We run arc welding cells inside our customers' plants, charge by the weld and do all repairs ourselves.
We need a floor-mounted six-axis welding robot arm that carries its own wire feeder, wire spool and torch; 300 a year.

1. Payload of 6 kg at the tool flange, torch included, with its centre of gravity up to 100 mm in front of the flange and 50 mm off its axis.
2. Reach of at least 1,300 mm from the base axis to the wrist centre, in every direction round the base.
3. A quarter turn of the base in no more than 1 s, stretched out with full payload, over two shifts a day.
4. Repeatability of ±0.1 mm at the torch tip.
5. It welds all round an upright pipe of 140 mm diameter, 900 mm in front of the base, in one run.
6. Forward of the elbow, the torch cable stays within the outline of the arm, where clamps can't catch it.
7. Wire of 1.0 mm from 5 kg spools, 270 mm in diameter and 100 mm wide with a 51 mm bore. Welding current up to 350 A; the cells have no cooling water.
8. Our floor plates have four M16 threads on 240 × 225 mm. The foot stays within 340 × 300 mm; plugs may overhang.
9. Supply is 220 V three-phase, 3.5 kW. The cabinet's cables end in two heavy-duty plugs of size 10B.
10. Complete arm no heavier than 160 kg, which is what our cell cranes lift.
11. Spatter, smoke and grinding dust must stay out of the drives, and grease must stay in.
12. If power fails, the arm holds its pose and still knows it afterwards. If control fails, the three main axes can't run past their limits (ISO 10218-1). A torch that hits a clamp stops the robot.
13. Our fitter changes any motor in the cell with hand tools and sets the axis back to zero without measuring equipment.

# The design

**What the joints have to hold**

Two shifts a day mean that the joints must hold the stretched arm at rated torque. I budget 13 kg for the lower arm, 18 kg for the elbow with feeder, 10 kg for the forearm, 2.5 kg for the wrist and 6 kg of payload. Their levers from the shoulder, J2, are 0.30, 0.65, 1.07, 1.36 and 1.52 m, which gives about 380 N m. The elbow joint, J3, sees about 130 N m. With the payload 205 mm from the wrist centre and 50 mm off axis, J5 needs 14 N m including the wrist's own weight. J6 needs 3 N m.

The links are 150 mm from base axis to shoulder, 590 mm to the elbow, then 185 mm up and 700 mm out to the wrist. Stretched, that is 150 + 590 + 724 = 1,464 mm.

**Where the wire goes**

The spool could ride on the elbow beside the feeder. Its 7 kg at about 0.6 m would add 40 N m to J2, more than that joint has to spare, so the spool sits on the turret. The feeder stays behind the elbow. On the turret it would have to push wire through a long cable across two moving joints. Behind the elbow its 4.2 kg also lies slightly behind J3 when the arm is stretched.

The feeder must swing past the lower arm. A central arm would block it, so the arm stands to one side and bows outward, leaving about 35 mm beside the feeder. The price is twist: 36.5 kg acting 140 mm off the arm's line gives 50 N m. An open channel is weak in twist, so a cast wall closes the arm to a box.

**A base that points everywhere**

The harness has to rise through the turning joint. A solid reducer would push it outside, so J1 uses a hollow cycloidal reducer with a 45 mm cable tube. Its 1.8 kW motor stands 95 mm off the axis and drives through a 17 to 59 gear pair, 113:1 in all. The drive is limited to 430 N m rated and 1,200 N m peak.

The stretched arm has about 55 kg m² about J1. At peak torque it reaches 165°/s in 0.13 s, and a quarter turn takes about 0.7 s.

A fixed stop pin would halt the turret's dog at 174.5° either way and leave an 11° blind sector. The Ø14 pin therefore slides 16.5 mm to each side in a slotted plate, and the stop comes at 181.5°.

**Shoulder and elbow drives**

J2 and J3 have their motors on the joint axis, each behind a 105:1 cycloidal reducer whose own bearings carry the joint. J2's 4.8 N m motor gives 504 N m before losses; the reducer is rated at 412, so I allow 410. J3's 2.4 N m motor gives 252 N m, and its reducer limits that to 170. Polyurethane buffers on the lower arm meet M12 screw heads just beyond both ranges.

**A torch cable through the wrist**

A cable outside the forearm is simple and catches clamps. Here the 18 mm cable passes a 40 mm bore in J4, an open trough in the forearm and a 31 mm liner in the wrist. J4 is a large-bore 50:1 strain wave reducer, belt driven from a motor below the axis and rated at 35 N m.

The forearm ends in a fork. A one-sided wrist would hang from one bearing; the fork holds it between the J5 reducer (80:1, 17 N m) and a 50 × 65 mm ball bearing. Both wrist motors sit at the forearm's root, with belts under side covers. A cast wall shuts the motors off from the trough. The torch cable passes it in a conduit, which a silicone ring closes round the cable.

A motor on the J6 axis would block the bore and add weight at the tip. Instead a belt, a bevel pair and a spur pair give 22.7:1 and 6.2 N m. The spur pinion runs in an eccentric cartridge, so its play can be taken out. J6 turns ±360°, and the torch cable ends in a rotary coupling, so J6 doesn't twist it.

**Castings and plate at 300 a year**

The links are hollow, with bosses on many sides. Sand casting suits that at 300 a year, where dies for whole links would see little use. The pedestal is cast iron and the turret ductile iron. The lower arm, elbow, forearm, its two covers and the wrist body are aluminium A356. They need draft, 3 mm of stock on machined faces and, except for the wrist body, cored rooms. At J2's peak of 1,020 N m, the lower arm's side walls alone (about 40 cm³) see 25 MPa.

Brackets, guards and motor plates are laser-cut steel, so a change needs no tool. Three curved covers away from the arc are moulded in ABS. The J1 pinion and the J6 spur pair are hobbed from 42CrMo4 with hardened teeth. The cable liners are turned acetal.

Motors, reducers, bearings, bevel gears, belts, feeder and torch are bought. The air-cooled torch is rated at 350 A and has a shock sensor in the stop circuit.

**Cables that turn with the arm**

Two size 10B connectors sit on the pedestal's rear. From there about a metre of harness runs free through the pedestal and the tube to a clamp above, which spreads J1's twist. Two trunks continue inside the lower arm, with a clamped loop at J2 and J3, to a connector block in the elbow. The wrist motors' leads lie there in two loose turns before they pass J4. Two 3.6 V cells behind the connector plate back up the encoders and are changed one at a time.

**Building it and opening it again**

The J1 reducer goes into the turret, and the turret onto the pedestal with M12 screws from below. The J1 and J2 drives, lower arm, elbow and forearm follow, then the wrist with its trunnion, the wrist motors and belts. Covers, connectors, feeder, spool and torch come last.

The J1, J2 and J3 motors unbolt from outside, but their brakes leave with them, so the arm must be propped for J2 and J3, or it falls on the fitter with up to 380 or 130 N m. A sling from the cell crane does it. It must carry the arm before the first screw of either motor is loosened, and the repair manual must say so before release. J4 to J6 lose their brakes too, with up to 14 N m on them, so the torch must hang straight down first. The spool and its back plate come off before the J2 motor. The wrist motors lie under one cover each. The J4 motor needs the torch cable unplugged and the feeder, its bracket and the rear cover off. The J4 belt also needs the wrist leads unplugged. Pins or marks zero every axis.

**Check against the brief**

1. Payload: open until the budgeted masses are weighed. J2 uses 380 of 410 N m, only 7% spare; J5 uses 14 of 17 and J6 3 of 6.2.
2. Reach: met, 1,464 mm, with J1 at ±180°.
3. Quarter turn: met by calculation at 0.7 s; 1 s would allow three times the arm's inertia, so the motor's fits in; to be timed. Two shifts aren't shown: a 0.7 s turn peaks at 1,200 N m against 430 rated. A 1 s turn needs only about 350 N m, so steady work should run at that, and J1's reducer life must be worked out from the cells' duty.
4. Repeatability: to be tested. J1's gear play alone is 0.08 mm at 73.75 mm radius, or 0.06 mm at the torch tip, 1.9 m out, after the reducer.
5. Pipe weld: to be tested. J6 needs about 400° of its 720°.
6. Cable within the outline: to be tested. It runs inside the arm, but with the wrist bent it bows up to about the fork's upper edge. The bow at J5's full 120° must be worked out; past that edge, the trough needs a cover.
7. Wire and current: spool met, on a 50.5 mm drum for widths of 98 to 103 mm. The torch is rated at 350 A; how warm its cable gets inside the arm is to be tested.
8. Foot: met, 302 × 266 mm on the given anchors.
9. Supply: plugs met. Motor ratings add up to 4.45 kW, so the 3.5 kW limit rests on their not all working at once. J1 alone peaks at 1,200 × 2.88 = 3.5 kW before losses, so the controller must cap the total; to be tested.
10. Mass: met by estimate, about 130 kg; to be weighed.
11. Dirt and grease: not fully met. J1 to J3 are sealed except at the motor shafts, which need oil seals that the model doesn't have yet. Round the 18 mm torch cable, the elbow's rear cover alone would leave 5 mm and the conduit's 22.6 mm bore 2.3 mm, and dust would reach the J4 belt and the wrist motors. A slit grommet closes the cover, and a silicone ring the conduit. The cable turns and slides in the ring, so its wear is to be tested. The under cover lies about 1.6 mm off the casting, and a pad of cellular rubber fills that gap. But the J4 and J5 reducers have no seals, and need them before release. J4's lips have to suit a hollow input shaft that turns at up to 2,400 rpm. J5 has only 2.3 mm between its output and the case's screw holes, and the friction of its lips must fit into 3 N m of spare torque.
12. Power and control failure: brakes, backup cells and shock sensor are in place. At peak torque the J1 pin sees 8.8 kN on an 11 mm lever, about 360 MPa. It has no buffer, and a full-speed run brings about 230 J, which may bend it. Before release, the dog needs a buffer, and pin and plate must be resized for its force, motor inertia included, without losing ±180°. Until then this point isn't met for J1. The model has neither these changes nor the seals that point 11 calls for. J2's stop screws see 1,020 / 0.101 = 10 kN, but a full-speed run brings about 140 J, which a 4 mm buffer wall can't take below 35 kN. J2 isn't met either until its buffer and screws are resized; J3's must be worked out. Brakes and stops are to be tested.
13. Repair: met for access, slowest at J4. How well the marks restore a weld path is to be tested.

design.py (build123d, millimetres) builds the pieces and their assembly, and ends with product, the parts list, where each made piece names the folder of its shop programs. Part 1 of 5:

FILE: design.py
"""CX0614H six-axis hollow-wrist arc welding robot, 6 kg, with wire feeder, spool and torch."""

import math
from dataclasses import dataclass, replace
from functools import cache

from build123d import *


# ---------------------------------------------------------------- axes
J2_X, J2_Z = 150, 470  # shoulder axis from the J1 axis and the floor
ARM_LENGTH = 590  # J2 to J3
ELBOW_OFFSET = 185  # J3 to the J4 line
FOREARM_LENGTH = 700  # along J4 to the wrist centre
FLANGE_DROP = 105  # wrist centre to the flange face
ARM_LEAN, FOREARM_PITCH, TORCH_PITCH = 31, 9.5, 16.5

BASE = Location()
ARM = Pos(J2_X, 0, J2_Z) * Rot(0, -ARM_LEAN, 0)  # z along the lower arm
ELBOW = ARM * Pos(0, 0, ARM_LENGTH) * Rot(0, ARM_LEAN - FOREARM_PITCH, 0) * Pos(0, 0, ELBOW_OFFSET)  # x along J4
WRIST = ELBOW * Pos(FOREARM_LENGTH, 0, 0) * Rot(0, FOREARM_PITCH - TORCH_PITCH, 0)  # -z along J6

# ---------------------------------------------------------------- shop standards
STOCK = 3  # on the machined faces of castings
DRAFT = 1.2  # the small blends where bosses and lugs meet a wall are drawn sharp
LEAD = 0.5  # lead-in chamfer of seats and spigots
EDGE_BREAK = 0.4  # round the machined faces of the castings, which are drawn sharp
PRESS = 0.02  # interference of bearing seats (N7), journals (m5) and the shanks of diamond pins (p6)
WIDE_PLAY = 0.04  # of pilots over 100, whose seats are milled round with a finish pass
PITCH = {2.5: 0.45, 3: 0.5, 4: 0.7, 5: 0.8, 6: 1, 8: 1.25, 10: 1.5, 12: 1.75}
TAP_DRILL = {2.5: 2.05, 3: 2.5, 4: 3.3, 5: 4.2, 6: 5, 8: 6.8, 10: 8.5, 12: 10.2}
CLEAR = {2.5: 2.9, 3: 3.4, 4: 4.5, 5: 5.5, 6: 6.6, 8: 9, 10: 11, 12: 13.5, 16: 18}
CAP_HEAD = {2.5: 4.5, 3: 5.5, 4: 7, 5: 8.5, 6: 10, 8: 13, 10: 16, 12: 18}
SOCKET = {2.5: 2, 3: 2.5, 4: 3, 5: 4, 6: 5, 8: 6, 10: 8, 12: 10}
J1_BACKLASH, J6_BACKLASH = 0.04, 0.01  # taken off the teeth of each wheel
CLAMP_GAP = 0.15  # between two parts that clamp a bearing's ring
SLIP = 0.01  # play of a bearing's ring that is clamped or floats (H7, g5)
DIAMOND_PLAY, DIAMOND_LAND, DIAMOND_WAIST = 0.02, 0.25, 0.75  # a diamond pin's head: under its hole, and its lands and its waist in diameters
CENTRE_HOLE = 1.8  # depth, at 60 degrees
DRILL_POINT = 0.3  # length of a 118 degree point, in diameters
UP = (Align.CENTER, Align.CENTER, Align.MIN)


@dataclass(frozen=True)
class Side:
    """A side of a piece. A spot on it has the two other coordinates in the order x, y, z; a level is the coordinate along it."""

    axis: int
    sign: int

    @property
    def way(self):
        return [self.sign * (k == self.axis) for k in range(3)]

    def point(self, spot, level):
        return Vector(*spot[:self.axis], level, *spot[self.axis:])

    def plane(self, level=0, spot=(0, 0)):
        return Plane(self.point(spot, level), x_dir=(0, 1, 0) if self.axis == 0 else (1, 0, 0), z_dir=self.way)

    def seats(self, spots, level):
        return [self.plane(level, spot).location for spot in spots]

    def face(self, corners, level=0, radius=0):
        """A flat outline through corners (a, b) or (a, b, radius)."""
        shape = Face(Wire.make_polygon([self.point(c[:2], level) for c in corners]))
        for c in corners:
            if r := c[2] if len(c) > 2 else radius:
                shape = shape.fillet_2d(r, [shape.vertices().sort_by_distance(self.point(c[:2], level))[0]])
        return shape

    def disc(self, d, level=0, spot=(0, 0)):
        return Face(Wire.make_circle(d / 2, self.plane(level, spot)))


FRONT, REAR, FAR, NEAR, TOP, UNDER = Side(0, 1), Side(0, -1), Side(1, 1), Side(1, -1), Side(2, 1), Side(2, -1)


def polar(radius, angle, centre=(0, 0)):
    return (centre[0] + radius * math.cos(math.radians(angle)), centre[1] + radius * math.sin(math.radians(angle)))


def ring(count, circle, start=0, centre=(0, 0)):
    return [polar(circle / 2, start + k * 360 / count, centre) for k in range(count)]


def around(centre, spots):
    return [(centre[0] + a, centre[1] + b) for a, b in spots]


def angle_of(spot, centre=(0, 0)):
    return math.degrees(math.atan2(spot[1] - centre[1], spot[0] - centre[0]))


def grid(first, second):
    return [(a, b) for a in first for b in second]


def rectangle(a0, b0, a1, b1):
    return [(a0, b0), (a1, b0), (a1, b1), (a0, b1)]


def both_sides(half):
    """An outline from its half on one side of the first axis."""
    return [*half, *((c[0], -c[1], *c[2:]) for c in reversed(half) if c[1])]


def prism(side, corners, start, end, radius=0, mode=Mode.ADD, taper=0):
    way = Vector(side.way) * side.sign * math.copysign(1, end - start)
    shape = side.face(corners, start, radius)
    extrude(shape if shape.normal_at().dot(way) > 0 else -shape, amount=abs(end - start), taper=taper, mode=mode)


def rod(side, d, start, end, spots=((0, 0),), mode=Mode.ADD):
    with Locations(*side.seats(spots, (start + end) / 2)):
        Cylinder(d / 2, abs(end - start), mode=mode)


def cone(side, d0, d1, start, end, spots=((0, 0),), mode=Mode.ADD):
    with Locations(*Side(side.axis, 1 if end > start else -1).seats(spots, start)):
        Cone(d0 / 2, d1 / 2, abs(end - start), align=UP, mode=mode)


def turned(profile, side=TOP, spot=(0, 0), mode=Mode.ADD):
    """Revolves a profile of (diameter, level) about the axis through spot."""
    shape = Face(Wire.make_polygon([side.point((spot[0] + d / 2, spot[1]), level) for d, level in profile]))
    revolve(shape, Axis(side.point(spot, 0), side.way), mode=mode)


def drafted(corners, near, far, radius=0, mode=Mode.ADD, side=FAR):
    """An outline on the parting plane through the origin, drawn to both sides with draft."""
    for end in (near, far):
        prism(side, corners, 0, end, radius, mode, DRAFT)


def boss(d, spots, end):
    """Round bosses from the parting y = 0 to y = end, d across at their top."""
    cone(FAR, d + abs(end) / 12, d, 0, end, spots)


def flowing(rows, step):
    """Rows at even steps along their first column, on curves through the given ones that never overshoot."""
    rates = [[(v - u) / (b[0] - a[0]) for u, v in zip(a, b)] for a, b in zip(rows, rows[1:])]
    slopes = [rates[0], *([2 * p * q / (p + q) if p * q > 0 else 0 for p, q in zip(a, b)] for a, b in zip(rates, rates[1:])), rates[-1]]
    count, out = round((rows[-1][0] - rows[0][0]) / step), []
    for i in range(count + 1):
        at = rows[0][0] + (rows[-1][0] - rows[0][0]) * i / count
        k = max(j for j in range(len(rows) - 1) if rows[j][0] <= at)
        h = rows[k + 1][0] - rows[k][0]
        t = (at - rows[k][0]) / h
        out.append([(1 + 2 * t) * (1 - t) ** 2 * a + t * (1 - t) ** 2 * h * p + t * t * (3 - 2 * t) * b + t * t * (t - 1) * h * q for a, b, p, q in zip(rows[k], rows[k + 1], slopes[k], slopes[k + 1])])
    return out


def envelope(x0, z0, x1, z1, reach=150):
    """A box about the parting y = 0 whose walls have draft; it trims stock and core prints."""
    with BuildPart() as part:
        drafted(rectangle(x0, z0, x1, z1), -reach, reach)
    return part.part


@dataclass
class Flat:
    """A faced pad: all that stands above level within the bounds (a0, b0, a1, b1) is taken off."""

    name: str
    side: Side
    level: float
    bounds: tuple
    stock: float = STOCK + 3
    shoulder: bool = False  # the cut ends against a wall at a0

    def cut(self):
        prism(self.side, rectangle(*self.bounds), self.level, self.level + self.side.sign * self.stock, mode=Mode.SUBTRACT)


@dataclass
class Pocket:
    """A milled pocket or window with round corners."""

    name: str
    side: Side
    corners: list
    radius: float
    top: float
    floor: float

    def cut(self):
        prism(self.side, self.corners, self.floor, self.top, self.radius, Mode.SUBTRACT)


@dataclass
class Bore:
    """A round seat; cored is the hole that is there before, lead the chamfer at its mouth."""

    name: str
    side: Side
    d: float
    top: float
    floor: float
    spot: tuple = (0, 0)
    cored: float = 0
    lead: float = LEAD
    fit: bool = True

    def cut(self):
        mouth = [(self.d, self.top - self.side.sign * self.lead)] * bool(self.lead) + [(self.d + 2 * self.lead, self.top)]
        turned([(0, self.floor), (self.d, self.floor), *mouth, (0, self.top)], self.side, self.spot, Mode.SUBTRACT)


@dataclass
class Holes:
    """Drilled holes. kind: "drill" ends in a point, "flat" is a counterbore or spot face, "ream" a dowel hole, "bore" sizes a drilled hole, "tap" a thread."""

    name: str
    side: Side
    d: float
    spots: list
    top: float
    depth: float
    kind: str = "drill"

    @property
    def drill(self):
        return {"tap": TAP_DRILL.get(self.d), "ream": self.d - 0.2}.get(self.kind, self.d)

    @property
    def drill_depth(self):
        return self.depth + {"tap": 2.5 * PITCH.get(self.d, 0), "ream": 1}.get(self.kind, 0)

    def cut(self):
        section = [(0, 0), (self.d, 0), (self.d, self.depth)]
        if self.drill != self.d:
            section += [(self.drill, self.depth), (self.drill, self.drill_depth)]
        section.append((0, self.drill_depth + DRILL_POINT * self.drill * (self.kind not in ("flat", "bore"))))
        tool = Solid.revolve(Face(Wire.make_polygon([(d / 2, 0, -z) for d, z in section])), 360, Axis.Z)
        with Locations(*self.side.seats(self.spots, self.top)):
            add(tool, mode=Mode.SUBTRACT)

    @property
    def threads(self):
        """As a bought unit lists them."""
        ends = [(self.side.point(s, self.top), self.side.point(s, self.top - self.side.sign * self.depth)) for s in self.spots]
        return [{"male": False, "d": self.d, "pitch": PITCH[self.d], "from": list(a), "to": list(b)} for a, b in ends]


def taps(name, side, d, spots, top, depth):
    return Holes(name, side, d, spots, top, depth, "tap")


@dataclass
class Dowel:
    """Pins that clock a joint, half in each part. side is the face of the part that they are pressed into.

    Beside a reducer's pilot or a round dowel stands a diamond pin, set so that it gives along the radius and only clocks
    """

    side: Side
    d: float
    spots: list
    face: float
    diamond: bool = False

    @property
    def length(self):
        return {3: 8, 4: 12, 6: 16, 8: 20}[self.d]

    @property
    def name(self):
        return f"{'Diamond pin' if self.diamond else 'Dowel'} {self.d}x{self.length}"

    @property
    def seats(self):
        """z out of the face, x away from the joint's axis."""
        return [Plane(self.side.point(spot, self.face - self.side.sign * self.length / 2), x_dir=self.side.point(spot, 0), z_dir=self.side.way).location for spot in self.spots]

    def holes(self, centre=(0, 0)):
        return Holes("dowel holes", self.side, self.d, around(centre, self.spots), self.face, self.length / 2 + 1, "ream")

    def mate(self):
        """The holes in the bought unit that meets this face."""
        Holes("dowel holes", Side(self.side.axis, -self.side.sign), self.d + 0.02, self.spots, self.face, self.length / 2 + 1, "flat").cut()


@dataclass
class Dot:
    """A zero mark, drilled in a jig; place has z out of the work. An axis is zeroed where its two marks face each other."""

    place: Location
    d: float = 3
    depth: float = 2
    side: Side = None

    def cut(self):
        with Locations(self.place):
            add(Solid.revolve(FAR.face([(0, 1), (self.d / 2, 1), (self.d / 2, -self.depth), (0, -self.depth - DRILL_POINT * self.d)]), 360, Axis.Z), mode=Mode.SUBTRACT)


def machine(cuts):
    for feature in cuts:
        feature.cut()


def casting(skin, cores, cuts):
    """A casting as machined: its outer body, less its cores, less its cuts."""
    with BuildPart() as part:
        add(skin)
        add(cores, mode=Mode.SUBTRACT)
        machine(cuts)
    return part.part


@dataclass
class Sheet:
    """A laser-cut blank on z = 0, bent along lines x = constant. The stretch that holds x = base stays flat."""

    t: float
    corners: list
    holes: list = ()  # (diameter, spots)
    windows: list = ()  # (corners, radius)
    threads: list = ()  # (size, spots), drilled and tapped afterwards
    bends: list = ()  # (x, angle), upward if positive
    base: float = 0
    rounding: float = 1

    @property
    def radius(self):
        return self.t * (1 if self.t < 6 else 1.5)

    @property
    def k(self):
        return 0.38 if self.radius <= self.t else 0.43

    def allowance(self, angle):
        return math.radians(abs(angle)) * (self.radius + self.k * self.t)

    def hinge(self, x, angle):
        return Pos(x - self.allowance(angle) / 2, 0, self.t + self.radius if angle > 0 else -self.radius)

    def chain(self, x):
        place = Location()
        for at, angle in self.bends:
            if at < x:
                place = place * self.hinge(at, angle) * Rot(0, -angle, 0) * self.hinge(at, angle).inverse() * Pos(-self.allowance(angle), 0, 0)
        return place

    def folded(self, x):
        """Where the stretch that holds x lies after bending."""
        return self.chain(self.base).inverse() * self.chain(x)

    def seats(self, spots, under=False):
        return [self.folded(x) * (UNDER.plane(0, (x, y)) if under else TOP.plane(self.t, (x, y))).location for x, y in spots]

    def blank(self, tapped=True):
        cutouts = [TOP.disc(d, 0, spot) for d, spots in (*self.holes, *(self.threads if tapped else ())) for spot in spots]
        cutouts += [TOP.face(corners, 0, radius) for corners, radius in self.windows]
        shape = TOP.face(self.corners, 0, self.rounding)
        return (shape.cut(*cutouts) if cutouts else shape).faces()[0]

    def part(self):
        plate = Solid.extrude(self.blank(), (0, 0, self.t))
        limits = [-999, *(x + way * self.allowance(angle) / 2 for x, angle in self.bends for way in (-1, 1)), 999]
        with BuildPart() as part:
            for x0, x1 in zip(limits[::2], limits[1::2]):
                stretch = plate & Solid.make_box(x1 - x0, 2000, self.t + 2, Plane((x0, -1000, -1)))
                add(self.folded((x0 + x1) / 2) * stretch)
                for x, angle in self.bends:
                    if abs(x - self.allowance(angle) / 2 - x1) < 1e-6:
                        axis = Axis(self.hinge(x, angle).position, (0, -math.copysign(1, angle), 0))
                        add(self.folded(x1) * Solid.revolve(stretch.faces().sort_by(Axis.X)[-1], abs(angle), axis))
        return part.part


def slot(centre, length, width):
    """A window along x with round ends."""
    return rectangle(centre[0] - length / 2, centre[1] - width / 2, centre[0] + length / 2, centre[1] + width / 2), width / 2 - 0.05


@dataclass
class Round:
    """A turned piece about z: its outside and its bore as (diameter, z) from below, and what is drilled in it."""

    outer: list
    inner: list = ()
    cuts: list = ()

    def turn(self):
        turned([*self.outer, *reversed(self.inner or [(0, self.outer[0][1]), (0, self.outer[-1][1])])])

    def part(self):
        with BuildPart() as part:
            self.turn()
            machine(self.cuts)
        return part.part


def flank(teeth, module, backlash):
    """(radius, half angle) up one flank of a 20 degree involute tooth, from the root."""
    pitch = module * teeth / 2
    base, root = pitch * math.cos(math.radians(20)), pitch - 1.25 * module
    roll = lambda r: math.sqrt(max((r / base) ** 2 - 1, 0)) - math.acos(min(base / r, 1))
    half = (math.pi * module / 2 - backlash) / (2 * pitch) + roll(pitch)
    return [(r, math.degrees(half - roll(r))) for r in (root + 2.25 * module * k / 5 for k in range(6))]


def toothed(teeth, points, level, smooth=True):
    """A wheel's outline from one flank's points, with a tooth on +x."""
    edges = []
    for k in range(teeth):
        up, down, following = ([(*polar(r, 360 * n / teeth + way * a), level) for r, a in points] for n, way in ((k, -1), (k, 1), (k + 1, -1)))
        side = (lambda p: [Edge.make_spline(p)]) if smooth else (lambda p: Wire.make_polygon(p, close=False).edges())
        edges += [*side(up), Edge.make_line(up[-1], down[-1]), *side(down[::-1]), Edge.make_line(down[0], following[0])]
    return Face(Wire(edges))


def spur(teeth, module, z0, z1, backlash):
    extrude(toothed(teeth, flank(teeth, module, backlash), z0), amount=z1 - z0, dir=(0, 0, 1))


# ---------------------------------------------------------------- bought motors, reducers, bearings, belts and screws
@dataclass(frozen=True)
class Servo:
    """A flange motor: z along the shaft from the flange's face, its keyed plug and its key or flat toward +x."""

    name: str
    title: str
    frame: float
    pilot: float
    circle: float
    bolt: float
    flange: float
    shaft: float
    reach: float
    key: float  # its width; without one the shaft has a flat
    lengths: tuple  # stator, brake, encoder
    cap: float
    plug: float
    grams: float

    @property
    def bolts(self):
        return ring(4, self.circle, 45)

    @property
    def spigot(self):
        return 5 if self.frame > 100 else 3 if self.frame > 50 else 2.5

    @property
    def cord(self):
        return 2 if self.frame > 100 else 1.5

    def gland(self, side, face, spot):
        """The housing's recess for the O-ring round the pilot."""
        return Bore("motor seal recess", side, self.pilot + GLAND[0] * self.cord, face, face - side.sign * round(GLAND[1] * self.cord / 2, 2), spot, cored=self.pilot - 4, lead=0, fit=False)

    @property
    def seal_place(self):
        return Pos(0, 0, GLAND[1] * self.cord / 4)

    @property
    def socket(self):
        """The middle of its angled plug."""
        return Vector(self.frame / 2 + self.plug * 0.4, 0, -self.lengths[0] - self.lengths[1] / 2)

    def shell(self, z0, z1, ribs):
        """A length of the housing: round with cooling ribs at the rear of the large frame, square with bolt reliefs elsewhere."""
        if ribs:
            extrude(toothed(40, [(self.frame / 2 - 4, 3), (self.frame / 2 - 1.5, 2.2)], z0, False), amount=z1 - z0, dir=(0, 0, 1))
            return
        half, cut = self.frame / 2, self.circle / 8 ** 0.5 - CAP_HEAD[self.bolt] / 2 - 1
        prism(TOP, [(x * a, y * b) for x, y in ((1, 1), (-1, 1), (-1, -1), (1, -1)) for a, b in [(half, cut - 2), (cut, cut), (cut - 2, half)][::x * y]], z0, z1)

    def stator(self):
        length, ribbed = self.lengths[0], self.frame > 100
        with BuildPart() as part:
            prism(TOP, rectangle(-self.frame / 2, -self.frame / 2, self.frame / 2, self.frame / 2), -self.flange, 0, self.frame / 9)
            self.shell(-0.6 * length if ribbed else -length, -self.flange, False)
            if ribbed:
                self.shell(-length, -0.6 * length, True)
            turned([(0, 0), (self.pilot - 0.03, 0), (self.pilot - 0.03, self.spigot - LEAD), (self.pilot - 2 * LEAD, self.spigot), (0, self.spigot)])
            turned([(0, self.spigot), (self.shaft + 0.1, self.spigot), (self.shaft + 0.1, -self.flange - 2), (self.frame / 2 + 0.8, -self.flange - 2), (self.frame / 2 + 0.8, -length), (0, -length)], mode=Mode.SUBTRACT)
            rod(TOP, CLEAR[self.bolt], -self.flange, 0, self.bolts, Mode.SUBTRACT)
        return part.part

    def rotor(self):
        length = self.lengths[0]
        with BuildPart() as part:
            turned([(0, self.reach), (self.shaft - 2 * LEAD, self.reach), (self.shaft, self.reach - LEAD), (self.shaft, -self.flange - 2.3), (self.frame / 2, -self.flange - 2.3), (self.frame / 2, 0.3 - length),
                    (self.shaft, 0.3 - length), (self.shaft, -sum(self.lengths[:2]) - 6), (0, -sum(self.lengths[:2]) - 6)])
            if self.key:
                prism(FRONT, rectangle(-self.key / 2, self.reach * 0.3, self.key / 2, self.reach - 2), 0, self.shaft / 2 + 2.5, self.key / 2 - 0.1)
            else:
                prism(FRONT, rectangle(-self.shaft, self.reach * 0.4, self.shaft, self.reach), self.shaft / 2 - FLAT, self.shaft, mode=Mode.SUBTRACT)
        return part.part

    def brake(self):
        z0, z1 = -sum(self.lengths[:2]), -self.lengths[0]
        with BuildPart() as part:
            self.shell(z0, z1, self.frame > 100)
            rod(FRONT, self.plug, 0, self.socket.X + self.plug * 0.35, [(0, self.socket.Z)])
            rod(TOP, self.shaft + 0.1, z0, z1, mode=Mode.SUBTRACT)
        return part.part

    def encoder(self):
        z0, z1 = -sum(self.lengths), -sum(self.lengths[:2])
        with BuildPart() as part:
            turned([(0, z0), (self.cap - 6, z0), (self.cap, z0 + 3), (self.cap, z1), (self.shaft + 0.1, z1), (self.shaft + 0.1, z1 - 6.5), (0, z1 - 6.5)])
        return part.part


GLAND, FACE_SEAL = (2.7, 1.55), 38  # width and depth of a face groove for a 2 mm cord; bore of the O-ring on a reducer's output
FLAT = 0.5  # depth of the flats under set screws
SERVO_130 = Servo("J2 motor", "AC servo motor 1.5 kW 220 V 9 A, 4.8 N m, frame 130, with 24 V brake, absolute encoder and thermal protector", 130, 110, 145, 8, 12, 22, 55, 6, (86, 28, 30), 76, 24, 6800)
SERVO_130_LONG = replace(SERVO_130, name="J1 motor", title=SERVO_130.title.replace("1.5 kW 220 V 9 A, 4.8", "1.8 kW 220 V 10 A, 5.7"), lengths=(110, 39, 34), cap=88, grams=8200)
SERVO_80 = Servo("J3 motor", "AC servo motor 750 W 220 V 4.8 A, 2.4 N m, frame 80, with 24 V brake, absolute encoder and thermal protector", 80, 70, 90, 6, 8, 19, 35, 6, (56, 24, 30), 60, 20, 2900)
SERVO_60 = Servo("J4 motor", "AC servo motor 200 W 220 V 1.6 A, 0.64 N m, frame 60, with 24 V brake, absolute encoder and thermal protector", 60, 50, 70, 5, 8, 14, 25, 0, (50, 24, 22), 52, 14, 1250)
SERVO_40 = Servo("Wrist motor", "AC servo motor 100 W 220 V 1.1 A, 0.32 N m, frame 40, with 24 V brake, absolute encoder and thermal protector", 40, 30, 46, 4, 6, 8, 20, 0, (50, 26, 20), 36, 12, 650)


def shaft_mount(origin, shaft, plug):
    return Plane(origin, x_dir=plug, z_dir=shaft).location


@dataclass(frozen=True)
class Cycloidal:
    """A solid two-stage cycloidal reducer about y, its output toward -y."""

    face: float  # of the output
    length: float
    output: float
    out_bolts: tuple  # count, circle, size
    seat: float  # the flange's face on the housing
    rim: float
    flange: float
    case_bolts: tuple
    pilot: float
    pilot_end: float
    motor: Servo
    motor_face: float
    pins: tuple  # diameters of the dowels in case and output

    @property
    def out_threads(self):
        return taps("output threads", NEAR, self.out_bolts[2], ring(*self.out_bolts[:2], 5), self.face, 2 * self.out_bolts[2])

    @property
    def case_spots(self):
        return ring(*self.case_bolts[:2], 15)

    @property
    def case_dowel(self):
        return Dowel(NEAR, self.pins[0], [polar(self.case_bolts[1] / 2, 105 + 180 / self.case_bolts[0])], self.seat, diamond=True)

    @property
    def out_dowel(self):
        return Dowel(FAR, self.pins[1], [polar(self.out_bolts[1] / 2, 5 + 180 / self.out_bolts[0])], self.face, diamond=True)

    @property
    def groove(self):
        return self.seat + 7

    @property
    def sleeve(self):
        return self.motor.shaft + 11

    def case(self):
        nose, p = self.seat - self.flange, self.pilot - WIDE_PLAY
        with BuildPart() as part:
            turned([(self.output + 0.4, self.pilot_end), (p - 2, self.pilot_end), (p, self.pilot_end - 1), (p, self.groove + 1.4), (p - 3.2, self.groove + 1.4), (p - 3.2, self.groove - 1.4), (p, self.groove - 1.4), (p, self.seat),
                    (self.rim, self.seat), (self.rim, nose + 1), (self.rim - 2, nose), (self.pilot, nose), (self.pilot, self.face + 5), (self.pilot - 3, self.face + 5), (self.pilot - 3, self.face + 11), (self.output + 0.4, self.face + 11)], FAR)
            rod(FAR, CLEAR[self.case_bolts[2]], nose, self.seat, self.case_spots, Mode.SUBTRACT)
            self.case_dowel.mate()
        return part.part

    def seal(self):
        with BuildPart() as part:
            turned([(self.pilot - 3, self.face + 5), (self.pilot - 3, self.face + 11), (self.output + 0.1, self.face + 11), (self.output + 0.1, self.face + 8), (self.output + 2, self.face + 5)], FAR)
        return part.part

    def carrier(self):
        d, end = self.output - 0.03, self.face + self.length
        with BuildPart() as part:
            turned([(self.sleeve + 0.4, self.face), (d - 2, self.face), (d, self.face + 1), (d, end - 6), (self.motor.pilot - 4, end - 6), (self.motor.pilot - 4, end), (self.sleeve + 0.4, end)], FAR)
            face_groove(NEAR, FACE_SEAL, self.face)
            self.out_threads.cut()
            self.out_dowel.mate()
        return part.part

    def input_gear(self):
        """In the motor's own frame: keyed on the shaft, with a set screw."""
        m = self.motor
        with BuildPart() as part:
            turned([(0, m.reach + 8), (self.sleeve - 2, m.reach + 8), (self.sleeve, m.reach + 7), (self.sleeve, m.spigot + 3), (m.shaft, m.spigot + 3), (m.shaft, m.reach), (0, m.reach)])
            prism(TOP, rectangle(0, -m.key / 2, m.shaft / 2 + 2.8, m.key / 2), 0, m.reach, mode=Mode.SUBTRACT)
            self.set_thread.cut()
        return part.part

    @property
    def set_thread(self):
        return Holes("set screw", REAR, 5, [(0, self.motor.reach / 2)], -self.sleeve / 2, 6, "flat")


@dataclass(frozen=True)
class Pulley:
    """A bought timing pulley on z = 0 with a set screw on +x."""

    teeth: int
    pitch: float
    bore: float
    width: float
    screw: float
    flanges: tuple = (0, 1)  # at its near and its far end

    @property
    def d(self):
        return self.teeth * self.pitch / math.pi - self.pitch / 4

    @property
    def title(self):
        return f"timing pulley {self.teeth} teeth, pitch {self.pitch}, bore {self.bore}"

    @property
    def thread(self):
        return Holes("set screw", FRONT, self.screw, [(0, self.width / 2)], self.d / 2, (self.d - self.bore) / 2 + 1, "flat")

    @property
    def screw_seat(self):
        return FRONT.plane(self.bore / 2 - FLAT + self.screw, (0, self.width / 2)).location

    def part(self):
        step = 360 / self.teeth
        with BuildPart() as part:
            extrude(toothed(self.teeth, [(self.d / 2 - 0.38 * self.pitch, 0.36 * step), (self.d / 2, 0.2 * step)], 0, False), amount=self.width, dir=(0, 0, 1))
            for end in self.flanges:
                rod(TOP, self.d + 4, end * (self.width - 1), end * (self.width - 1) + 1)
            rod(TOP, self.bore, 0, self.width, mode=Mode.SUBTRACT)
            self.thread.cut()
        return part.part


def belt(side, first, second, level, width, thickness):
    """A toothed belt round two (pulley, centre); level is its middle. Only its back is drawn."""
    (small, a), (large, b) = first, second
    heading, spread = math.degrees(math.atan2(b[1] - a[1], b[0] - a[0])), math.degrees(math.acos((small.d - large.d) / 2 / math.dist(a, b)))

    def loop(grow):
        ends = [[side.point(polar(p.d / 2 + grow, heading + turn, c), level - width / 2) for turn in turns] for p, c, turns in ((small, a, (spread, 180, -spread)), (large, b, (-spread, 0, spread)))]
        return Wire([Edge.make_three_point_arc(*ends[0]), Edge.make_line(ends[0][2], ends[1][0]), Edge.make_three_point_arc(*ends[1]), Edge.make_line(ends[1][2], ends[0][0])])

    with BuildPart() as part:
        extrude(Face(loop(thickness)) - Face(loop(0.02)), amount=width, dir=Side(side.axis, 1).way)
    return part.part


def sleeve(bore, outside, width):
    """A plain ring on z = 0: a bearing's ring, a seal, a washer or a post."""
    with BuildPart() as part:
        turned([(bore, 0), (outside, 0), (outside, width), (bore, width)])
    return part.part


def bearing(bore, outside, width):
    split, shield = bore + 0.32 * (outside - bore), outside - 0.25 * (outside - bore)
    with BuildPart() as outer:
        turned([(outside, 0), (outside, width), (shield, width), (shield, width - 0.3), (split + 0.1, width - 0.3), (split + 0.1, 0.3), (shield, 0.3), (shield, 0)])
    return sleeve(bore, split, width), outer.part


def floating_bearing(bore, outside, width):
    """Its outer ring is held by the balls alone, which are drawn as a ring in the inner one's groove."""
    inner, outer = bearing(bore, outside, width)
    balls = lambda play: Pos(0, 0, width / 2) * Torus((bore + outside) / 4, 0.14 * (outside - bore) + play)
    return inner - balls(0.03), outer + balls(0)


def face_groove(side, bore, face, spot=(0, 0)):
    """For an O-ring of 2 mm cord."""
    floor = face - side.sign * GLAND[1]
    turned([(bore, face), (bore + 2 * GLAND[0], face), (bore + 2 * GLAND[0], floor), (bore, floor)], side, spot, Mode.SUBTRACT)


def cable_grip(hole, wall, lanes):
    """A slit rubber insert about z that snaps into a hole and grips what passes: lanes of (diameter, spot)."""
    half = wall / 2
    with BuildPart() as part:
        turned(both_sides([(0, half + 3), (hole + 2, half + 3), (hole + 4, half + 2), (hole + 4, half), (hole + 0.4, half)]))
        for d, spot in lanes:
            rod(TOP, d, -half - 3, half + 3, [spot], Mode.SUBTRACT)
    return part.part


def o_ring(bore, cord=2):
    with BuildPart() as part:
        Torus((bore + cord) / 2, cord / 2)
    return part.part


@cache
def screw(name):
    """A standard screw by its name, such as ISO4762 M4x12."""
    standard, size = name.split()[:2]
    d, length = (float(v) for v in size[1:].split("x"))
    tip = [(0, -length), (d - 1.2 * PITCH[d], -length), (d, 0.6 * PITCH[d] - length)]
    head = {"ISO4762": [(d, 0), (CAP_HEAD[d], 0), (CAP_HEAD[d], 0.9 * d), (0.9 * CAP_HEAD[d], d), (0, d)],
            "ISO7380": [(d, 0), (1.9 * d, 0), (1.9 * d, 0.08 * d), (1.6 * d, 0.32 * d), (0.9 * d, 0.55 * d), (0, 0.55 * d)],
            "ISO10642": [(d, -0.62 * d), (2.24 * d, 0), (0, 0)],
            "ISO4026": [(d, 0), (0, 0)]}[standard]
    key = SOCKET[d] * {"ISO4762": 1, "ISO4026": 0.6}.get(standard, 0.8)
    with BuildPart() as part:
        turned(tip + head)
        prism(TOP, ring(6, key / math.cos(math.pi / 6)), head[-1][1], head[-1][1] - (0.55 if standard == "ISO4762" else 0.36) * d, mode=Mode.SUBTRACT)
    return part.part


# ---------------------------------------------------------------- pedestal
PEDESTAL_TOP, PEDESTAL_DECK, PEDESTAL_BACK = 240, 222, -126
FOOT_CROWN, FOOT_EDGE, FOOT_RELIEF = 22.5, 14.5, 3.5
FOOT_PLAN = [(139, 0), (137, 96), (136, 119), (122, 133), (70, 133), (62, 126), (-72, 126), (-80, 133), (-147, 133), (-160, 120), (-163, 0)]
ANCHORS = grid((-138, 102), (-112.5, 112.5))
WALL_LEVELS = (FOOT_EDGE - 2, PEDESTAL_TOP - 6, PEDESTAL_TOP + 6)
WALL_FOOT = [(135, 0), (133.5, 58, 12), (80, 112, 30), (-58, 112, 20), (-112, 94, 8), (-114, 0)]
WALL_HEAD = [(118, 0), (116.6, 48, 12), (64, 104, 30), (-58, 106, 20), (-98, 99, 8), (-100, 0)]
WALL_CROWN = [(110, 0), (108.7, 44, 10), (60, 96, 26), (-58, 99, 20), (-97, 94, 8), (-99, 0)]
COVE = [(17.5, 7), (21.5, 2.8), (26, 0.6), (33, -0.6)]  # from the foot into the wall: height and flare
ROOM_FOOT = [(129, 0), (127.5, 57, 10), (80, 105, 22), (-56, 104, 14), (-106, 85, 8), (-108, 0)]
ROOM_HEAD = [(109, 0), (107.6, 45, 10), (61, 95, 22), (-56, 97, 14), (-90, 89, 8), (-92, 0)]
BOX_PROFILE = [(-40, 60), (-114, 60), (-124, 70), (-133, 104), (-125, 215), (-109, 228), (-40, 228)]
BOX_PLAN = [(-30, 0), (-30, 106), (-58, 108), (-140, 96), (-140, 0)]
BOX_PAD = rectangle(PEDESTAL_BACK - 4.5, 76, -100, 206)
BOX_WINDOW = rectangle(-74, 93, 74, 189)
BOX_ROOM, BOX_ROOM_HALF = [(-60, 66), (-95, 66), (-112, 81, 8), (-112, 206, 8), (-102, 215, 8), (-60, 215)], 86  # the box is cored to an even wall
LUG_PROFILE = [(114, 148), (124, 168), (134, 196), (159, 224), (159, 250), (104, 250), (114, 225)]
LUG_HALF = 36
PLATE_SCREWS = grid((-84, 0, 84), (85, 197))
STOP_SCREWS = grid((124, 150), (-27, 27))
STOP_PIN, ZERO_PITCH, J1_ZERO = (137, -12), 16, (-78, -89)
# The turret's dog pushes the stop pin along its slot, so that J1 passes 180 degrees either way before the pin stops it.
PIN_D, PIN_TOP, PIN_TRAVEL, PIN_PLAY = 14, 262, 16.5, 0.2
PIN_COLLAR, PIN_FLOOR = 22, PEDESTAL_TOP - 6 - PIN_PLAY
FIXTURE_HOLES = grid((-113, 77), (-122, 122))  # 8 H7, for the pins that locate the foot on the mill and on the floor
J1_SPIGOT, J1_CARRIER_BOLTS = 96, ring(6, 126, 30)
J1_CARRIER_DOWEL = Dowel(TOP, 8, [(63, 0)], PEDESTAL_TOP, diamond=True)
J1_DRAIN, DRAIN_Z, DRAIN_FACE, DRAIN_SEAL = (-70, 0), 232.5, -98, 8  # old grease leaves through the carrier and the deck
CABLE_WAY, EARTH_SPOT, LUG_BARREL, LUG_T, LOCK_WASHER = 48, polar(63, 240), (0, 8.5, 14), 1, 0.7

PEDESTAL_CUTS = [
    Flat("foot pads", UNDER, 0, (-170, -140, 145, 140)),
    Pocket("front relief", UNDER, rectangle(100, -40, 156, 40), 11, 0, FOOT_RELIEF),
    *(Pocket("side relief", UNDER, rectangle(-74, way * 88, 66, way * 150), 11, 0, FOOT_RELIEF) for way in (-1, 1)),
    Holes("carrier bolt and earth seats", UNDER, 22, [*J1_CARRIER_BOLTS, EARTH_SPOT], PEDESTAL_DECK - 5, 5, "flat"),
    Holes("anchor holes", UNDER, CLEAR[16], ANCHORS, 0, FOOT_CROWN + 1),
    Holes("locating holes", UNDER, 8, FIXTURE_HOLES, 0, FOOT_CROWN + 1, "ream"),
    Flat("reducer face", TOP, PEDESTAL_TOP, (-110, -115, 168, 115)),
    Bore("reducer spigot seat", TOP, J1_SPIGOT, PEDESTAL_TOP, PEDESTAL_TOP - 7, cored=CABLE_WAY),
    Holes("carrier bolt holes", TOP, CLEAR[12], J1_CARRIER_BOLTS, PEDESTAL_TOP, 20),
    taps("earth thread", TOP, 6, [EARTH_SPOT], PEDESTAL_TOP, PEDESTAL_TOP - PEDESTAL_DECK + 2),
    J1_CARRIER_DOWEL.holes(),
    Holes("drain", TOP, 6, [J1_DRAIN], PEDESTAL_TOP, PEDESTAL_TOP - DRAIN_Z + 3),
    taps("stop plate threads", TOP, 5, STOP_SCREWS, PEDESTAL_TOP, 11.5),
    taps("zero plate threads", TOP, 4, [(J1_ZERO[0] + way * ZERO_PITCH / 2, J1_ZERO[1]) for way in (-1, 1)], PEDESTAL_TOP, 8),
    Pocket("stop pin track", TOP, around((STOP_PIN[0], 0), rectangle(-PIN_COLLAR / 2 - PIN_PLAY, -PIN_TRAVEL - PIN_COLLAR / 2 - PIN_PLAY, PIN_COLLAR / 2 + PIN_PLAY, PIN_TRAVEL + PIN_COLLAR / 2 + PIN_PLAY)), 7.5, PEDESTAL_TOP, PIN_FLOOR),
    Holes("anchor seats", TOP, 30, ANCHORS, FOOT_CROWN + 10, 14, "flat"),
    Flat("connector face", REAR, PEDESTAL_BACK, (-115, 62, 115, 225), 9),
    taps("connector plate threads", REAR, 4, PLATE_SCREWS, PEDESTAL_BACK, 9),
    Holes("drain plug seat", REAR, 13, [(0, DRAIN_Z)], DRAIN_FACE - 16, 16, "flat"),
    Holes("drain way", REAR, TAP_DRILL[6], [(0, DRAIN_Z)], DRAIN_FACE, J1_DRAIN[0] - DRAIN_FACE - 1),
    taps("drain port", REAR, 6, [(0, DRAIN_Z)], DRAIN_FACE, 12),
]


def wall_section(z, flare):
    share, spread = (z - WALL_LEVELS[0]) / (WALL_LEVELS[1] - WALL_LEVELS[0]), 1 + flare / WALL_FOOT[2][1]
    return TOP.face(both_sides([[spread * (a + share * (b - a)) for a, b in zip(low, high)] for low, high in zip(WALL_FOOT, WALL_HEAD)]), z)


@cache
def pedestal_skin():
    with BuildPart() as cove:
        loft([wall_section(*level) for level in COVE])
        prism(TOP, both_sides(FOOT_PLAN), 0, 40, mode=Mode.INTERSECT)
    with BuildPart() as box:
        drafted(BOX_PROFILE, -115, 115)
        prism(TOP, both_sides(BOX_PLAN), 0, PEDESTAL_TOP, mode=Mode.INTERSECT)
    with BuildPart() as part:
        prism(TOP, both_sides(FOOT_PLAN), -10, 30)
        add(envelope(-200, -5, 200, FOOT_CROWN), mode=Mode.INTERSECT)
        for way in (-1, 1):
            loft([FAR.face([(-58, FOOT_EDGE + 5), (52, FOOT_EDGE + 5), (58, 30), (-64, 30)], way * 113), FAR.face([(-74, FOOT_EDGE - 5), (64, FOOT_EDGE - 5), (78, 30), (-88, 30)], way * 140)], mode=Mode.SUBTRACT)
        loft([TOP.face(both_sides(plan), z) for plan, z in zip((WALL_FOOT, WALL_HEAD, WALL_CROWN), WALL_LEVELS)], ruled=True)
        add(cove.part)
        drafted(LUG_PROFILE, -LUG_HALF, LUG_HALF)
        drafted(BOX_PAD, -92, 92)
        drafted(rectangle(J1_ZERO[0] - 19, 214, J1_ZERO[0] + 19, PEDESTAL_TOP + 10), -105, 1, 3)
        add(box.part)
        add(envelope(-200, -9, 200, PEDESTAL_TOP + 4.5), mode=Mode.INTERSECT)
    return part.part


@cache
def pedestal_core():
    with BuildPart() as part:
        loft([TOP.face(both_sides(ROOM_FOOT), -50), TOP.face(both_sides(ROOM_HEAD), PEDESTAL_DECK - STOCK)], ruled=True)
        rod(TOP, CABLE_WAY, PEDESTAL_DECK - 10, PEDESTAL_TOP + 50)
        drafted(BOX_ROOM, -BOX_ROOM_HALF, BOX_ROOM_HALF)
        drafted(rectangle(-180, BOX_WINDOW[0][1], -60, BOX_WINDOW[2][1]), BOX_WINDOW[0][0], BOX_WINDOW[2][0])
        add(envelope(-175, -45, 200, PEDESTAL_TOP + 45), mode=Mode.INTERSECT)
    return part.part


def make_pedestal():
    return casting(pedestal_skin(), pedestal_core(), PEDESTAL_CUTS)


# The two size 10B heavy-duty connectors: fixing holes 83 x 32, cut-out 60 x 35.
PLUG_HEIGHT, PLUG_SPACING, PLUG_FLANGE = 141, 56, 5
TIE_PLATE = 24  # behind the insert; the harness is clamped on it
PLUG_SCREWS = grid((-16, 16), (-41.5, 41.5))
BOARD_SIZE, BOARD_POSTS, POST_LENGTH = (52, 82), grid((-21, 21), (-36, 36)), 10
BOARD_PLUG, CELL_SPOTS = (0, -35), [(-9.5, 0), (9.5, 0)]
HOLDER_PEGS = [(x + way * 6, way * 23.25) for x, _ in CELL_SPOTS for way in (-1, 1)]
PLUG_HOLES = [(way * PLUG_SPACING + a, b) for way in (-1, 1) for a, b in PLUG_SCREWS]
CONNECTOR_PLATE = Sheet(4, rectangle(-91, -63, 91, 63), rounding=5, threads=[(4, PLUG_HOLES)],
                        holes=[(CLEAR[4], [(y, z - PLUG_HEIGHT) for y, z in PLATE_SCREWS]), (4.2, BOARD_POSTS)],
                        windows=[(rectangle(way * PLUG_SPACING - 17.5, -30, way * PLUG_SPACING + 17.5, 30), 2) for way in (-1, 1)])
BACK = Plane((PEDESTAL_BACK, 0, PLUG_HEIGHT), x_dir=(0, -1, 0), z_dir=(-1, 0, 0)).location
BOARD = BACK * Pos(0, 0, CONNECTOR_PLATE.t - POST_LENGTH) * Rot(0, 180, 0)
PLUGS = [BACK * Pos(way * PLUG_SPACING, 0, CONNECTOR_PLATE.t) for way in (1, -1)]
STOP_PLATE = Sheet(6, rectangle(-35, -20, 35, 20), rounding=4, holes=[(CLEAR[5], [(y, STOP_PIN[0] - x) for x, y in STOP_SCREWS])], windows=[slot((0, 0), 2 * PIN_TRAVEL + PIN_D, PIN_D + 2 * PIN_PLAY)])
SLIDING_PIN = Round([(PIN_COLLAR - 1, PIN_FLOOR), (PIN_COLLAR, PIN_FLOOR + LEAD), (PIN_COLLAR, PEDESTAL_TOP - PIN_PLAY), (PIN_D, PEDESTAL_TOP - PIN_PLAY), (PIN_D, PIN_TOP - 1), (PIN_D - 2, PIN_TOP)])
STOP = Pos(STOP_PIN[0], 0, PEDESTAL_TOP) * Rot(0, 0, 90)
ZERO_HOLES = [(-ZERO_PITCH / 2, 0), (ZERO_PITCH / 2, 0)]
ZERO_TIP = (4, 13)
ZERO_PLATE = Sheet(2, [(-15, -6), (15, -6), (15, 6), ZERO_TIP, (-15, 13)], holes=[(CLEAR[4], ZERO_HOLES)])


def make_connector_plate():
    return CONNECTOR_PLATE.part()


def make_stop_plate():
    return STOP_PLATE.part()


def make_stop_pin():
    return SLIDING_PIN.part()


def make_zero_plate():
    return ZERO_PLATE.part()


def make_battery_board():
    with BuildPart() as part:
        Box(*BOARD_SIZE, 1.6, align=UP)
        rod(TOP, 3.2, 0, 1.6, BOARD_POSTS, Mode.SUBTRACT)
        rod(TOP, 2.6, 0, 1.6, HOLDER_PEGS, Mode.SUBTRACT)
    return part.part


def make_connector_base():
    with BuildPart() as part:
        prism(TOP, rectangle(-21.5, -46.5, 21.5, 46.5), 0, PLUG_FLANGE, 4)
        prism(TOP, rectangle(-21.5, -36.5, 21.5, 36.5), PLUG_FLANGE, 29, 4)
        prism(TOP, rectangle(-16.5, -28, 16.5, 28), -16, 0, 2)
        prism(TOP, rectangle(7, -28, 9, 28), -16 - TIE_PLATE, -16)
        for way in (-1, 1):  # the two locking levers
            claw = [(way * y, z) for y, z in [(8, 14), (12, 8), (24, 8), (33, 18), (33, 36), (26, 46), (15, 46), (11, 40), (15, 37), (19, 40), (24, 39), (27, 33), (27, 21), (21, 14), (15, 15), (12, 18)]]
            for cheek in (-1, 1):
                prism(FRONT, claw, cheek * 21.5, cheek * 26)
                prism(FRONT, [(way * 30, 26), (way * 45, 26), (way * 51, 42), (way * 46, 43), (way * 40, 33), (way * 30, 33)], cheek * 22, cheek * 26)
            rod(FRONT, 7, -26, 26, [(way * 48.5, 41)])
        rod(TOP, CLEAR[4], 0, PLUG_FLANGE, PLUG_SCREWS, Mode.SUBTRACT)
    return part.part


def make_connector_hood():
    with BuildPart() as part:
        prism(FRONT, [(-36, 29), (36, 29), (36, 64), (15, 110, 4), (-34, 110, 4), (-36, 64)], -21.5, 21.5)
        for cheek in (-1, 1):
            prism(FRONT, [(-29, 68), (26, 68), (10, 103), (-28, 103)], cheek * 21.5, cheek * 20, 2, Mode.SUBTRACT)
        rod(TOP, 25, 102, 110, [(0, -9)], Mode.SUBTRACT)  # M25 entry of the cabinet's cable
    return part.part


# ---------------------------------------------------------------- J1 and the turret
TURRET_SEAT, TURRET_TOP = 264, 363
J1_PILOT, J1_RIM, J1_CASE_BOLTS = 176, 209, ring(8, 194, 22.5)
J1_MODULE, J1_PINION_TEETH, J1_GEAR_TEETH, J1_UNIT_RATIO = 2.5, 17, 59, 32.54
J1_MOTOR_Y = J1_MODULE * (J1_PINION_TEETH + J1_GEAR_TEETH) / 2
J1_GEAR_Z, J1_BEARING_Z, J1_GROOVE = (309, 323), 326, 272
J1_BEARING, J1_SEAL, J1_MAIN_SEAL, TUBE_D = (60, 78, 10), (52, 68, 8), (156.3, 170, 8), 52
J1_CASE_DOWEL, J1_CASE_FOOT = Dowel(UNDER, 6, [(0, -97)], TURRET_SEAT, diamond=True), 244
J1_MOTOR = shaft_mount((0, J1_MOTOR_Y, TURRET_TOP), (0, 0, -1), (-1, 0, 0))
J1_THREADS = taps("carrier threads", UNDER, 12, J1_CARRIER_BOLTS, PEDESTAL_TOP, 22)
J2_UNIT = Cycloidal(face=-66, length=65, output=118, out_bolts=(9, 84, 10), seat=-36, rim=159, flange=14, case_bolts=(16, 147, 6), pilot=136, pilot_end=-7, motor=SERVO_130, motor_face=14, pins=(6, 8))
J2_RATIO, J2_SPOT = 105, (J2_X, J2_Z)
SHOULDER = Pos(J2_X, 0, J2_Z)
J2_MOTOR = shaft_mount((J2_X, J2_UNIT.motor_face, J2_Z), (0, -1, 0), (0, 0, -1))
TURRET_PROFILE = [(0, 255), (210, 255), (210, 295), (236, 299), (236, 320), (221, 346), (214, 349.5), (170, 351), (153, 364), (148, 366), (0, 367.7)]
SHOULDER_PROFILE = [(73, 330), (100, 302), (152, 302, 4), (239, 434, 8), (238, 516, 8), (205, 550, 8), (150, 558, 60), (100, 546, 30), (65, 500, 30), (65, 440, 30), (73, 415)]
SHOULDER_WEDGE = [(-38.5, 290), (54, 290), (54, 304), (16.5, 436), (16.5, 600), (-38.5, 600)]
MOTOR_PAD = [(0, 280), (100, 282), (133, 298), (166, 338), (166, 366), (0, 369.5)]
MOTOR_PAD_END = 163
LIFTING_LUGS, LUG_FACE = [(-35, 309), (47, 309)], -116
FAR_LUGS = [(-84, 309), (84, 309)]  # with the near pair, the slings surround the centre of gravity
DOG_HALF, DOG_PROFILE = 6, [(-100, 330), (-143, 330), (-143, 253.5, 2), (-126, 253.5, 2), (-114, 268), (-100, 268)]  # strikes the stop pin
REAR_PAD, REAR_PAD_HOLES = 336, grid((-145, -126), (-18, 44))
BRACKET_PAD, BRACKET_SCREWS, CLIP_SCREWS = 378, [(-54, -38), (-54, -14)], [(18, -60), (18, -46)]
J2_ZERO, J2_ZERO_TOP = (146, -24), 570
STOP_RADIUS, J2_STOP_FACE = 101, -49
J2_STOPS = [polar(STOP_RADIUS, 269, J2_SPOT), polar(95, 167, J2_SPOT)]  # forward and back
HARNESS_SCREWS = [(-9, -54), (-9, -67)]
J2_GREASE, J2_GREASE_FACE = (-22, 476), 236
J1_GREASE = [(-30, -55)]  # the drain is in the pedestal
SPOOL_SCREWS = [(-30, 350), (30, 350)]


TURRET_CUTS = [
    Bore("reducer face", UNDER, 216, TURRET_SEAT - 10, TURRET_SEAT, cored=168, lead=0, fit=False),
    Bore("reducer seat", UNDER, J1_PILOT, TURRET_SEAT, 305, cored=168, lead=1),
    Bore("gear room", UNDER, 160, 305, J1_BEARING_Z, cored=56, lead=0, fit=False),
    Bore("bearing seat", UNDER, J1_BEARING[1] - PRESS, J1_BEARING_Z, J1_BEARING_Z + J1_BEARING[2], cored=56),
    Bore("inner ring relief", UNDER, J1_BEARING[1] - 4, J1_BEARING_Z + J1_BEARING[2], J1_BEARING_Z + J1_BEARING[2] + 1.5, cored=56, lead=0, fit=False),
    taps("reducer threads", UNDER, 8, J1_CASE_BOLTS, TURRET_SEAT, 16),
    J1_CASE_DOWEL.holes(),
    Flat("zero block", TOP, J2_ZERO_TOP, (120, -45, 175, 15)),
    Pocket("bracket pad", TOP, rectangle(-76, -56, -34, 6), 8.5, BRACKET_PAD + 5, BRACKET_PAD),
    Pocket("rear pad", TOP, rectangle(-162, -40, -116, 68), 8.5, REAR_PAD + 5, REAR_PAD),
    Pocket("motor pad", TOP, rectangle(-72, 27, 72, 174), 10.5, TURRET_TOP + 8, TURRET_TOP),
    Pocket("centre pad", TOP, rectangle(-41, -82, 35.5, 44), 10.5, TURRET_TOP + 8, TURRET_TOP),
    Bore("motor seat", TOP, SERVO_130.pilot, TURRET_TOP, TURRET_TOP - 6, (0, J1_MOTOR_Y), lead=0),
    SERVO_130.gland(TOP, TURRET_TOP, (0, J1_MOTOR_Y)),
    Bore("pinion room", TOP, 54, TURRET_TOP - 6, 305, (0, J1_MOTOR_Y), lead=0, fit=False),
    Bore("seal seat", TOP, J1_SEAL[1], TURRET_TOP, TURRET_TOP - J1_SEAL[2], cored=56),
    Bore("tube way", TOP, 62, TURRET_TOP - J1_SEAL[2], J1_BEARING_Z + 8, cored=56, lead=0, fit=False),
    taps("motor threads", TOP, 8, around((0, J1_MOTOR_Y), SERVO_130.bolts), TURRET_TOP, 15),
    Holes("grease way", TOP, TAP_DRILL[6], J1_GREASE, TURRET_TOP, TURRET_TOP - J1_BEARING_Z + 1),
    taps("J1 grease port", TOP, 6, J1_GREASE, TURRET_TOP, 12),
    taps("rear pad threads", TOP, 6, REAR_PAD_HOLES, REAR_PAD, 18),
    taps("cable bracket threads", TOP, 6, BRACKET_SCREWS, BRACKET_PAD, 10),

    taps("cable clip threads", TOP, 4, CLIP_SCREWS, TURRET_TOP, 8),
    taps("harness bracket threads", TOP, 5, HARNESS_SCREWS, TURRET_TOP, 10.5),
    taps("zero plate threads", TOP, 4, around(J2_ZERO, ZERO_HOLES), J2_ZERO_TOP, 8),
    Flat("lifting lugs", NEAR, LUG_FACE, (-55, 290, 66, 328)),
    Bore("J2 reducer face", NEAR, 164, J2_UNIT.seat - 4, J2_UNIT.seat, J2_SPOT, cored=102, lead=0, fit=False),
    Bore("J2 reducer seat", NEAR, J2_UNIT.pilot, J2_UNIT.seat, J2_UNIT.pilot_end + 2, J2_SPOT, cored=102, lead=1),
    Bore("J2 motor seat", NEAR, SERVO_130.pilot, J2_UNIT.pilot_end + 2, J2_UNIT.motor_face + 1, J2_SPOT, cored=102, lead=0),
    Holes("stop bolt seats", NEAR, 28, J2_STOPS, J2_STOP_FACE - 4, 4, "flat"),
    taps("J2 reducer threads", NEAR, 6, around(J2_SPOT, J2_UNIT.case_spots), J2_UNIT.seat, 13),
    J2_UNIT.case_dowel.holes(J2_SPOT),
    taps("stop bolt threads", NEAR, 12, J2_STOPS, J2_STOP_FACE, 23),
    taps("lifting threads", NEAR, 10, LIFTING_LUGS, LUG_FACE, 16),
    Flat("spool bracket face", FAR, MOTOR_PAD_END, (-72, 330, 72, 372)),
    Pocket("J2 motor face", FAR, rectangle(J2_X - 67, J2_Z - 67, J2_X + 67, J2_Z + 67), 10.5, 28, J2_UNIT.motor_face),
    SERVO_130.gland(FAR, J2_UNIT.motor_face, J2_SPOT),
    taps("J2 motor threads", FAR, 8, around(J2_SPOT, SERVO_130.bolts), J2_UNIT.motor_face, 15),
    taps("spool bracket threads", FAR, 8, SPOOL_SCREWS, MOTOR_PAD_END, 13),
    Holes("far lifting seats", FAR, 22, FAR_LUGS, 4 - LUG_FACE, 4, "flat"),
    taps("far lifting threads", FAR, 10, FAR_LUGS, -LUG_FACE, 16),
    Holes("grease plug seat", FRONT, 14, [J2_GREASE], J2_GREASE_FACE + 4, 4, "flat"),
    taps("grease port", FRONT, 6, [J2_GREASE], J2_GREASE_FACE, 17),
    Dot(Rot(0, 0, angle_of(around(J1_ZERO, [ZERO_TIP])[0])) * FRONT.plane(TURRET_PROFILE[1][0] / 2, (0, TURRET_SEAT + 4)).location),
]


@cache
def turret_skin():
    with BuildPart() as shoulder:
        drafted(SHOULDER_PROFILE, -45, 60)
        prism(FRONT, SHOULDER_WEDGE, 0, 260, mode=Mode.INTERSECT)
    with BuildPart() as pad:
        prism(FRONT, MOTOR_PAD, -80, 80)
        prism(TOP, [(-71, 0), (71, 0), (66, 170), (-66, 170)], 270, 380, mode=Mode.INTERSECT)
    with BuildPart() as part:
        turned(TURRET_PROFILE)
        add(envelope(-200, TURRET_SEAT - 4.5, 200, 400), mode=Mode.INTERSECT)
        prism(TOP, rectangle(-70, -130, 70, -108), 290, 360, mode=Mode.SUBTRACT)
        for x, z in LIFTING_LUGS:
            prism(FAR, rectangle(x - 14, z - 15, x + 14, z + 15), -70, LUG_FACE - 2.5, 3, taper=DRAFT)
        add(shoulder.part)
        add(pad.part)
        drafted(rectangle(-156, 321, -100, REAR_PAD + STOCK), -32, 60, 3)
        drafted(rectangle(-71, 340, -42, BRACKET_PAD + STOCK), -50, 3, 3)
        drafted(rectangle(J2_ZERO[0] - 18, 545, J2_ZERO[0] + 18, J2_ZERO_TOP + STOCK), -37, 4, 3)
        cone(FAR, 36, 27, -30, J2_STOP_FACE - 2.5, J2_STOPS[:1])
        drafted(around(J2_STOPS[1], rectangle(-13, -16, 24, 16)), -38, 4, 9)
        cone(FAR, 24, 23, -37, J2_STOP_FACE - 2.5, J2_STOPS[1:])
        drafted(DOG_PROFILE, -DOG_HALF, DOG_HALF)
        drafted(rectangle(-134, PIN_TOP + 4, -100, 330), -11, 11, 3)
        for x, z in FAR_LUGS:
            prism(FAR, rectangle(min(x - 16, 55), z - 16, max(x + 16, -55), z + 16), 0, 2.5 - LUG_FACE, 6, taper=DRAFT)
    return part.part


@cache
def turret_cores():
    """The rooms of the J1 and J2 reducers."""
    with BuildPart() as reducer:
        turned([(0, 210), (168, 210), (168, 302), (152, 302), (152, J1_BEARING_Z - STOCK), (56, J1_BEARING_Z - STOCK), (56, 415), (0, 415)])
        add(envelope(-200, 220, 200, 405), mode=Mode.INTERSECT)
    with BuildPart() as shoulder:
        turned([(0, -70), (124, -70), (129, -38), (129, J2_UNIT.pilot_end - 1), (103, J2_UNIT.pilot_end - 1), (103, 16), (99, 50), (0, 50)], FAR, J2_SPOT)
        prism(FAR, rectangle(J2_X + 45, J2_GREASE[1] - 5, J2_X + 73, J2_GREASE[1] + 5), J2_GREASE[0] - 3, 1, 3)  # leads the grease past the reducer's case
    return [reducer.part, shoulder.part]


def make_turret():
    return casting(turret_skin(), turret_cores(), TURRET_CUTS)


def make_j1_case():
    p, lip = J1_PILOT - WIDE_PLAY, J1_CASE_FOOT + J1_MAIN_SEAL[2]
    with BuildPart() as part:
        turned([(156.4, lip), (J1_MAIN_SEAL[1], lip), (J1_MAIN_SEAL[1], J1_CASE_FOOT), (J1_PILOT, J1_CASE_FOOT), (J1_PILOT, TURRET_SEAT - 12), (J1_RIM, TURRET_SEAT - 12), (J1_RIM, TURRET_SEAT), (p, TURRET_SEAT),
                (p, J1_GROOVE - 1.4), (p - 3.2, J1_GROOVE - 1.4), (p - 3.2, J1_GROOVE + 1.4), (p, J1_GROOVE + 1.4), (p, 303), (p - 2, 304), (156.4, 304)])
        rod(TOP, CLEAR[8], TURRET_SEAT - 12, TURRET_SEAT, J1_CASE_BOLTS, Mode.SUBTRACT)
        J1_CASE_DOWEL.mate()
    return part.part


def make_j1_carrier():
    with BuildPart() as part:
        turned([(TUBE_D + 0.08, PEDESTAL_TOP - 4), (J1_SPIGOT - 1, PEDESTAL_TOP - 4), (J1_SPIGOT - 0.03, PEDESTAL_TOP - 3.5), (J1_SPIGOT - 0.03, PEDESTAL_TOP), (156.2, PEDESTAL_TOP), (156.2, 305), (70, 305), (70, 262), (TUBE_D + 0.08, 262)])
        J1_THREADS.cut()
        J1_CARRIER_DOWEL.mate()
        rod(TOP, 6, PEDESTAL_TOP, 270, [J1_DRAIN], Mode.SUBTRACT)
        rod(FRONT, 5, J1_DRAIN[0], -30, [(0, 266)], Mode.SUBTRACT)
        face_groove(UNDER, DRAIN_SEAL, PEDESTAL_TOP, J1_DRAIN)
    return part.part


def make_j1_centre_gear():
    with BuildPart() as part:
        spur(J1_GEAR_TEETH, J1_MODULE, *J1_GEAR_Z, J1_BACKLASH)
        turned([(0, 262.3), (69.9, 262.3), (69.9, J1_GEAR_Z[1]), (65, J1_GEAR_Z[1]), (65, J1_BEARING_Z), (J1_BEARING[0], J1_BEARING_Z), (J1_BEARING[0], J1_BEARING_Z + 9), (J1_BEARING[0] - 1, J1_BEARING_Z + 10), (0, J1_BEARING_Z + 10)])
        rod(TOP, TUBE_D + 2, 260, 340, mode=Mode.SUBTRACT)
    return part.part


CABLE_TUBE = Round([(63, PEDESTAL_TOP - 7), (64, PEDESTAL_TOP - 6.5), (64, PEDESTAL_TOP - 4), (TUBE_D, PEDESTAL_TOP - 4), (TUBE_D, TURRET_TOP + 1), (TUBE_D - 2, TURRET_TOP + 4)],
                   [(47, PEDESTAL_TOP - 7), (45, PEDESTAL_TOP - 6), (45, TURRET_TOP + 3), (47, TURRET_TOP + 4)])
LANES = {"J1": (13, (-8, 8)), "J2": (13, (8, 8)), "power": (12, (7, -8)), "signal": (8, (-7, -8))}  # the cables in the tube: diameter and place
PINION_TEETH_Z, PINION_TIP, PINION_HUB = (39, SERVO_130.reach), J1_MODULE * (J1_PINION_TEETH + 2), 35  # along the motor's shaft
PINION_SCREW = taps("set screw", REAR, 5, [(0, 27)], -PINION_HUB / 2, 9)
J1_PINION = Round([(PINION_HUB - 1, 17), (PINION_HUB, 17.5), (PINION_HUB, PINION_TEETH_Z[0]), (PINION_TIP, PINION_TEETH_Z[0]), (PINION_TIP, PINION_TEETH_Z[1] - 1), (PINION_TIP - 2, PINION_TEETH_Z[1])],
                  [(SERVO_130.shaft + 1, 17), (SERVO_130.shaft, 17.5), (SERVO_130.shaft, PINION_TEETH_Z[1] - LEAD), (SERVO_130.shaft + 1, PINION_TEETH_Z[1])])
PINION_KEYWAY = SERVO_130.shaft / 2 + 2.8  # DIN 6885, key 6 x 6


def cut_teeth(teeth, module, z0, z1, backlash):
    """Takes the tooth gaps out of a turned blank."""
    gaps = TOP.disc(module * (teeth + 4), z0) - toothed(teeth, flank(teeth, module, backlash), z0)
    extrude(gaps.faces(), amount=z1 - z0, dir=(0, 0, 1), mode=Mode.SUBTRACT)


def make_cable_tube():
    return CABLE_TUBE.part()


# The harness is clamped at the connectors and again on this bracket over the tube, and turns freely between them
HARNESS_T, HARNESS_HOLE, HARNESS_BENDS = 3, 45, (-41, -1)


def bend_loss(t):
    """From the line of a square bend to the outside of its leg."""
    return 2 * t - math.pi / 4 * 1.38 * t


HARNESS_EYE = HARNESS_BENDS[1] - HARNESS_BENDS[0] - 2 * bend_loss(HARNESS_T) + HARNESS_T
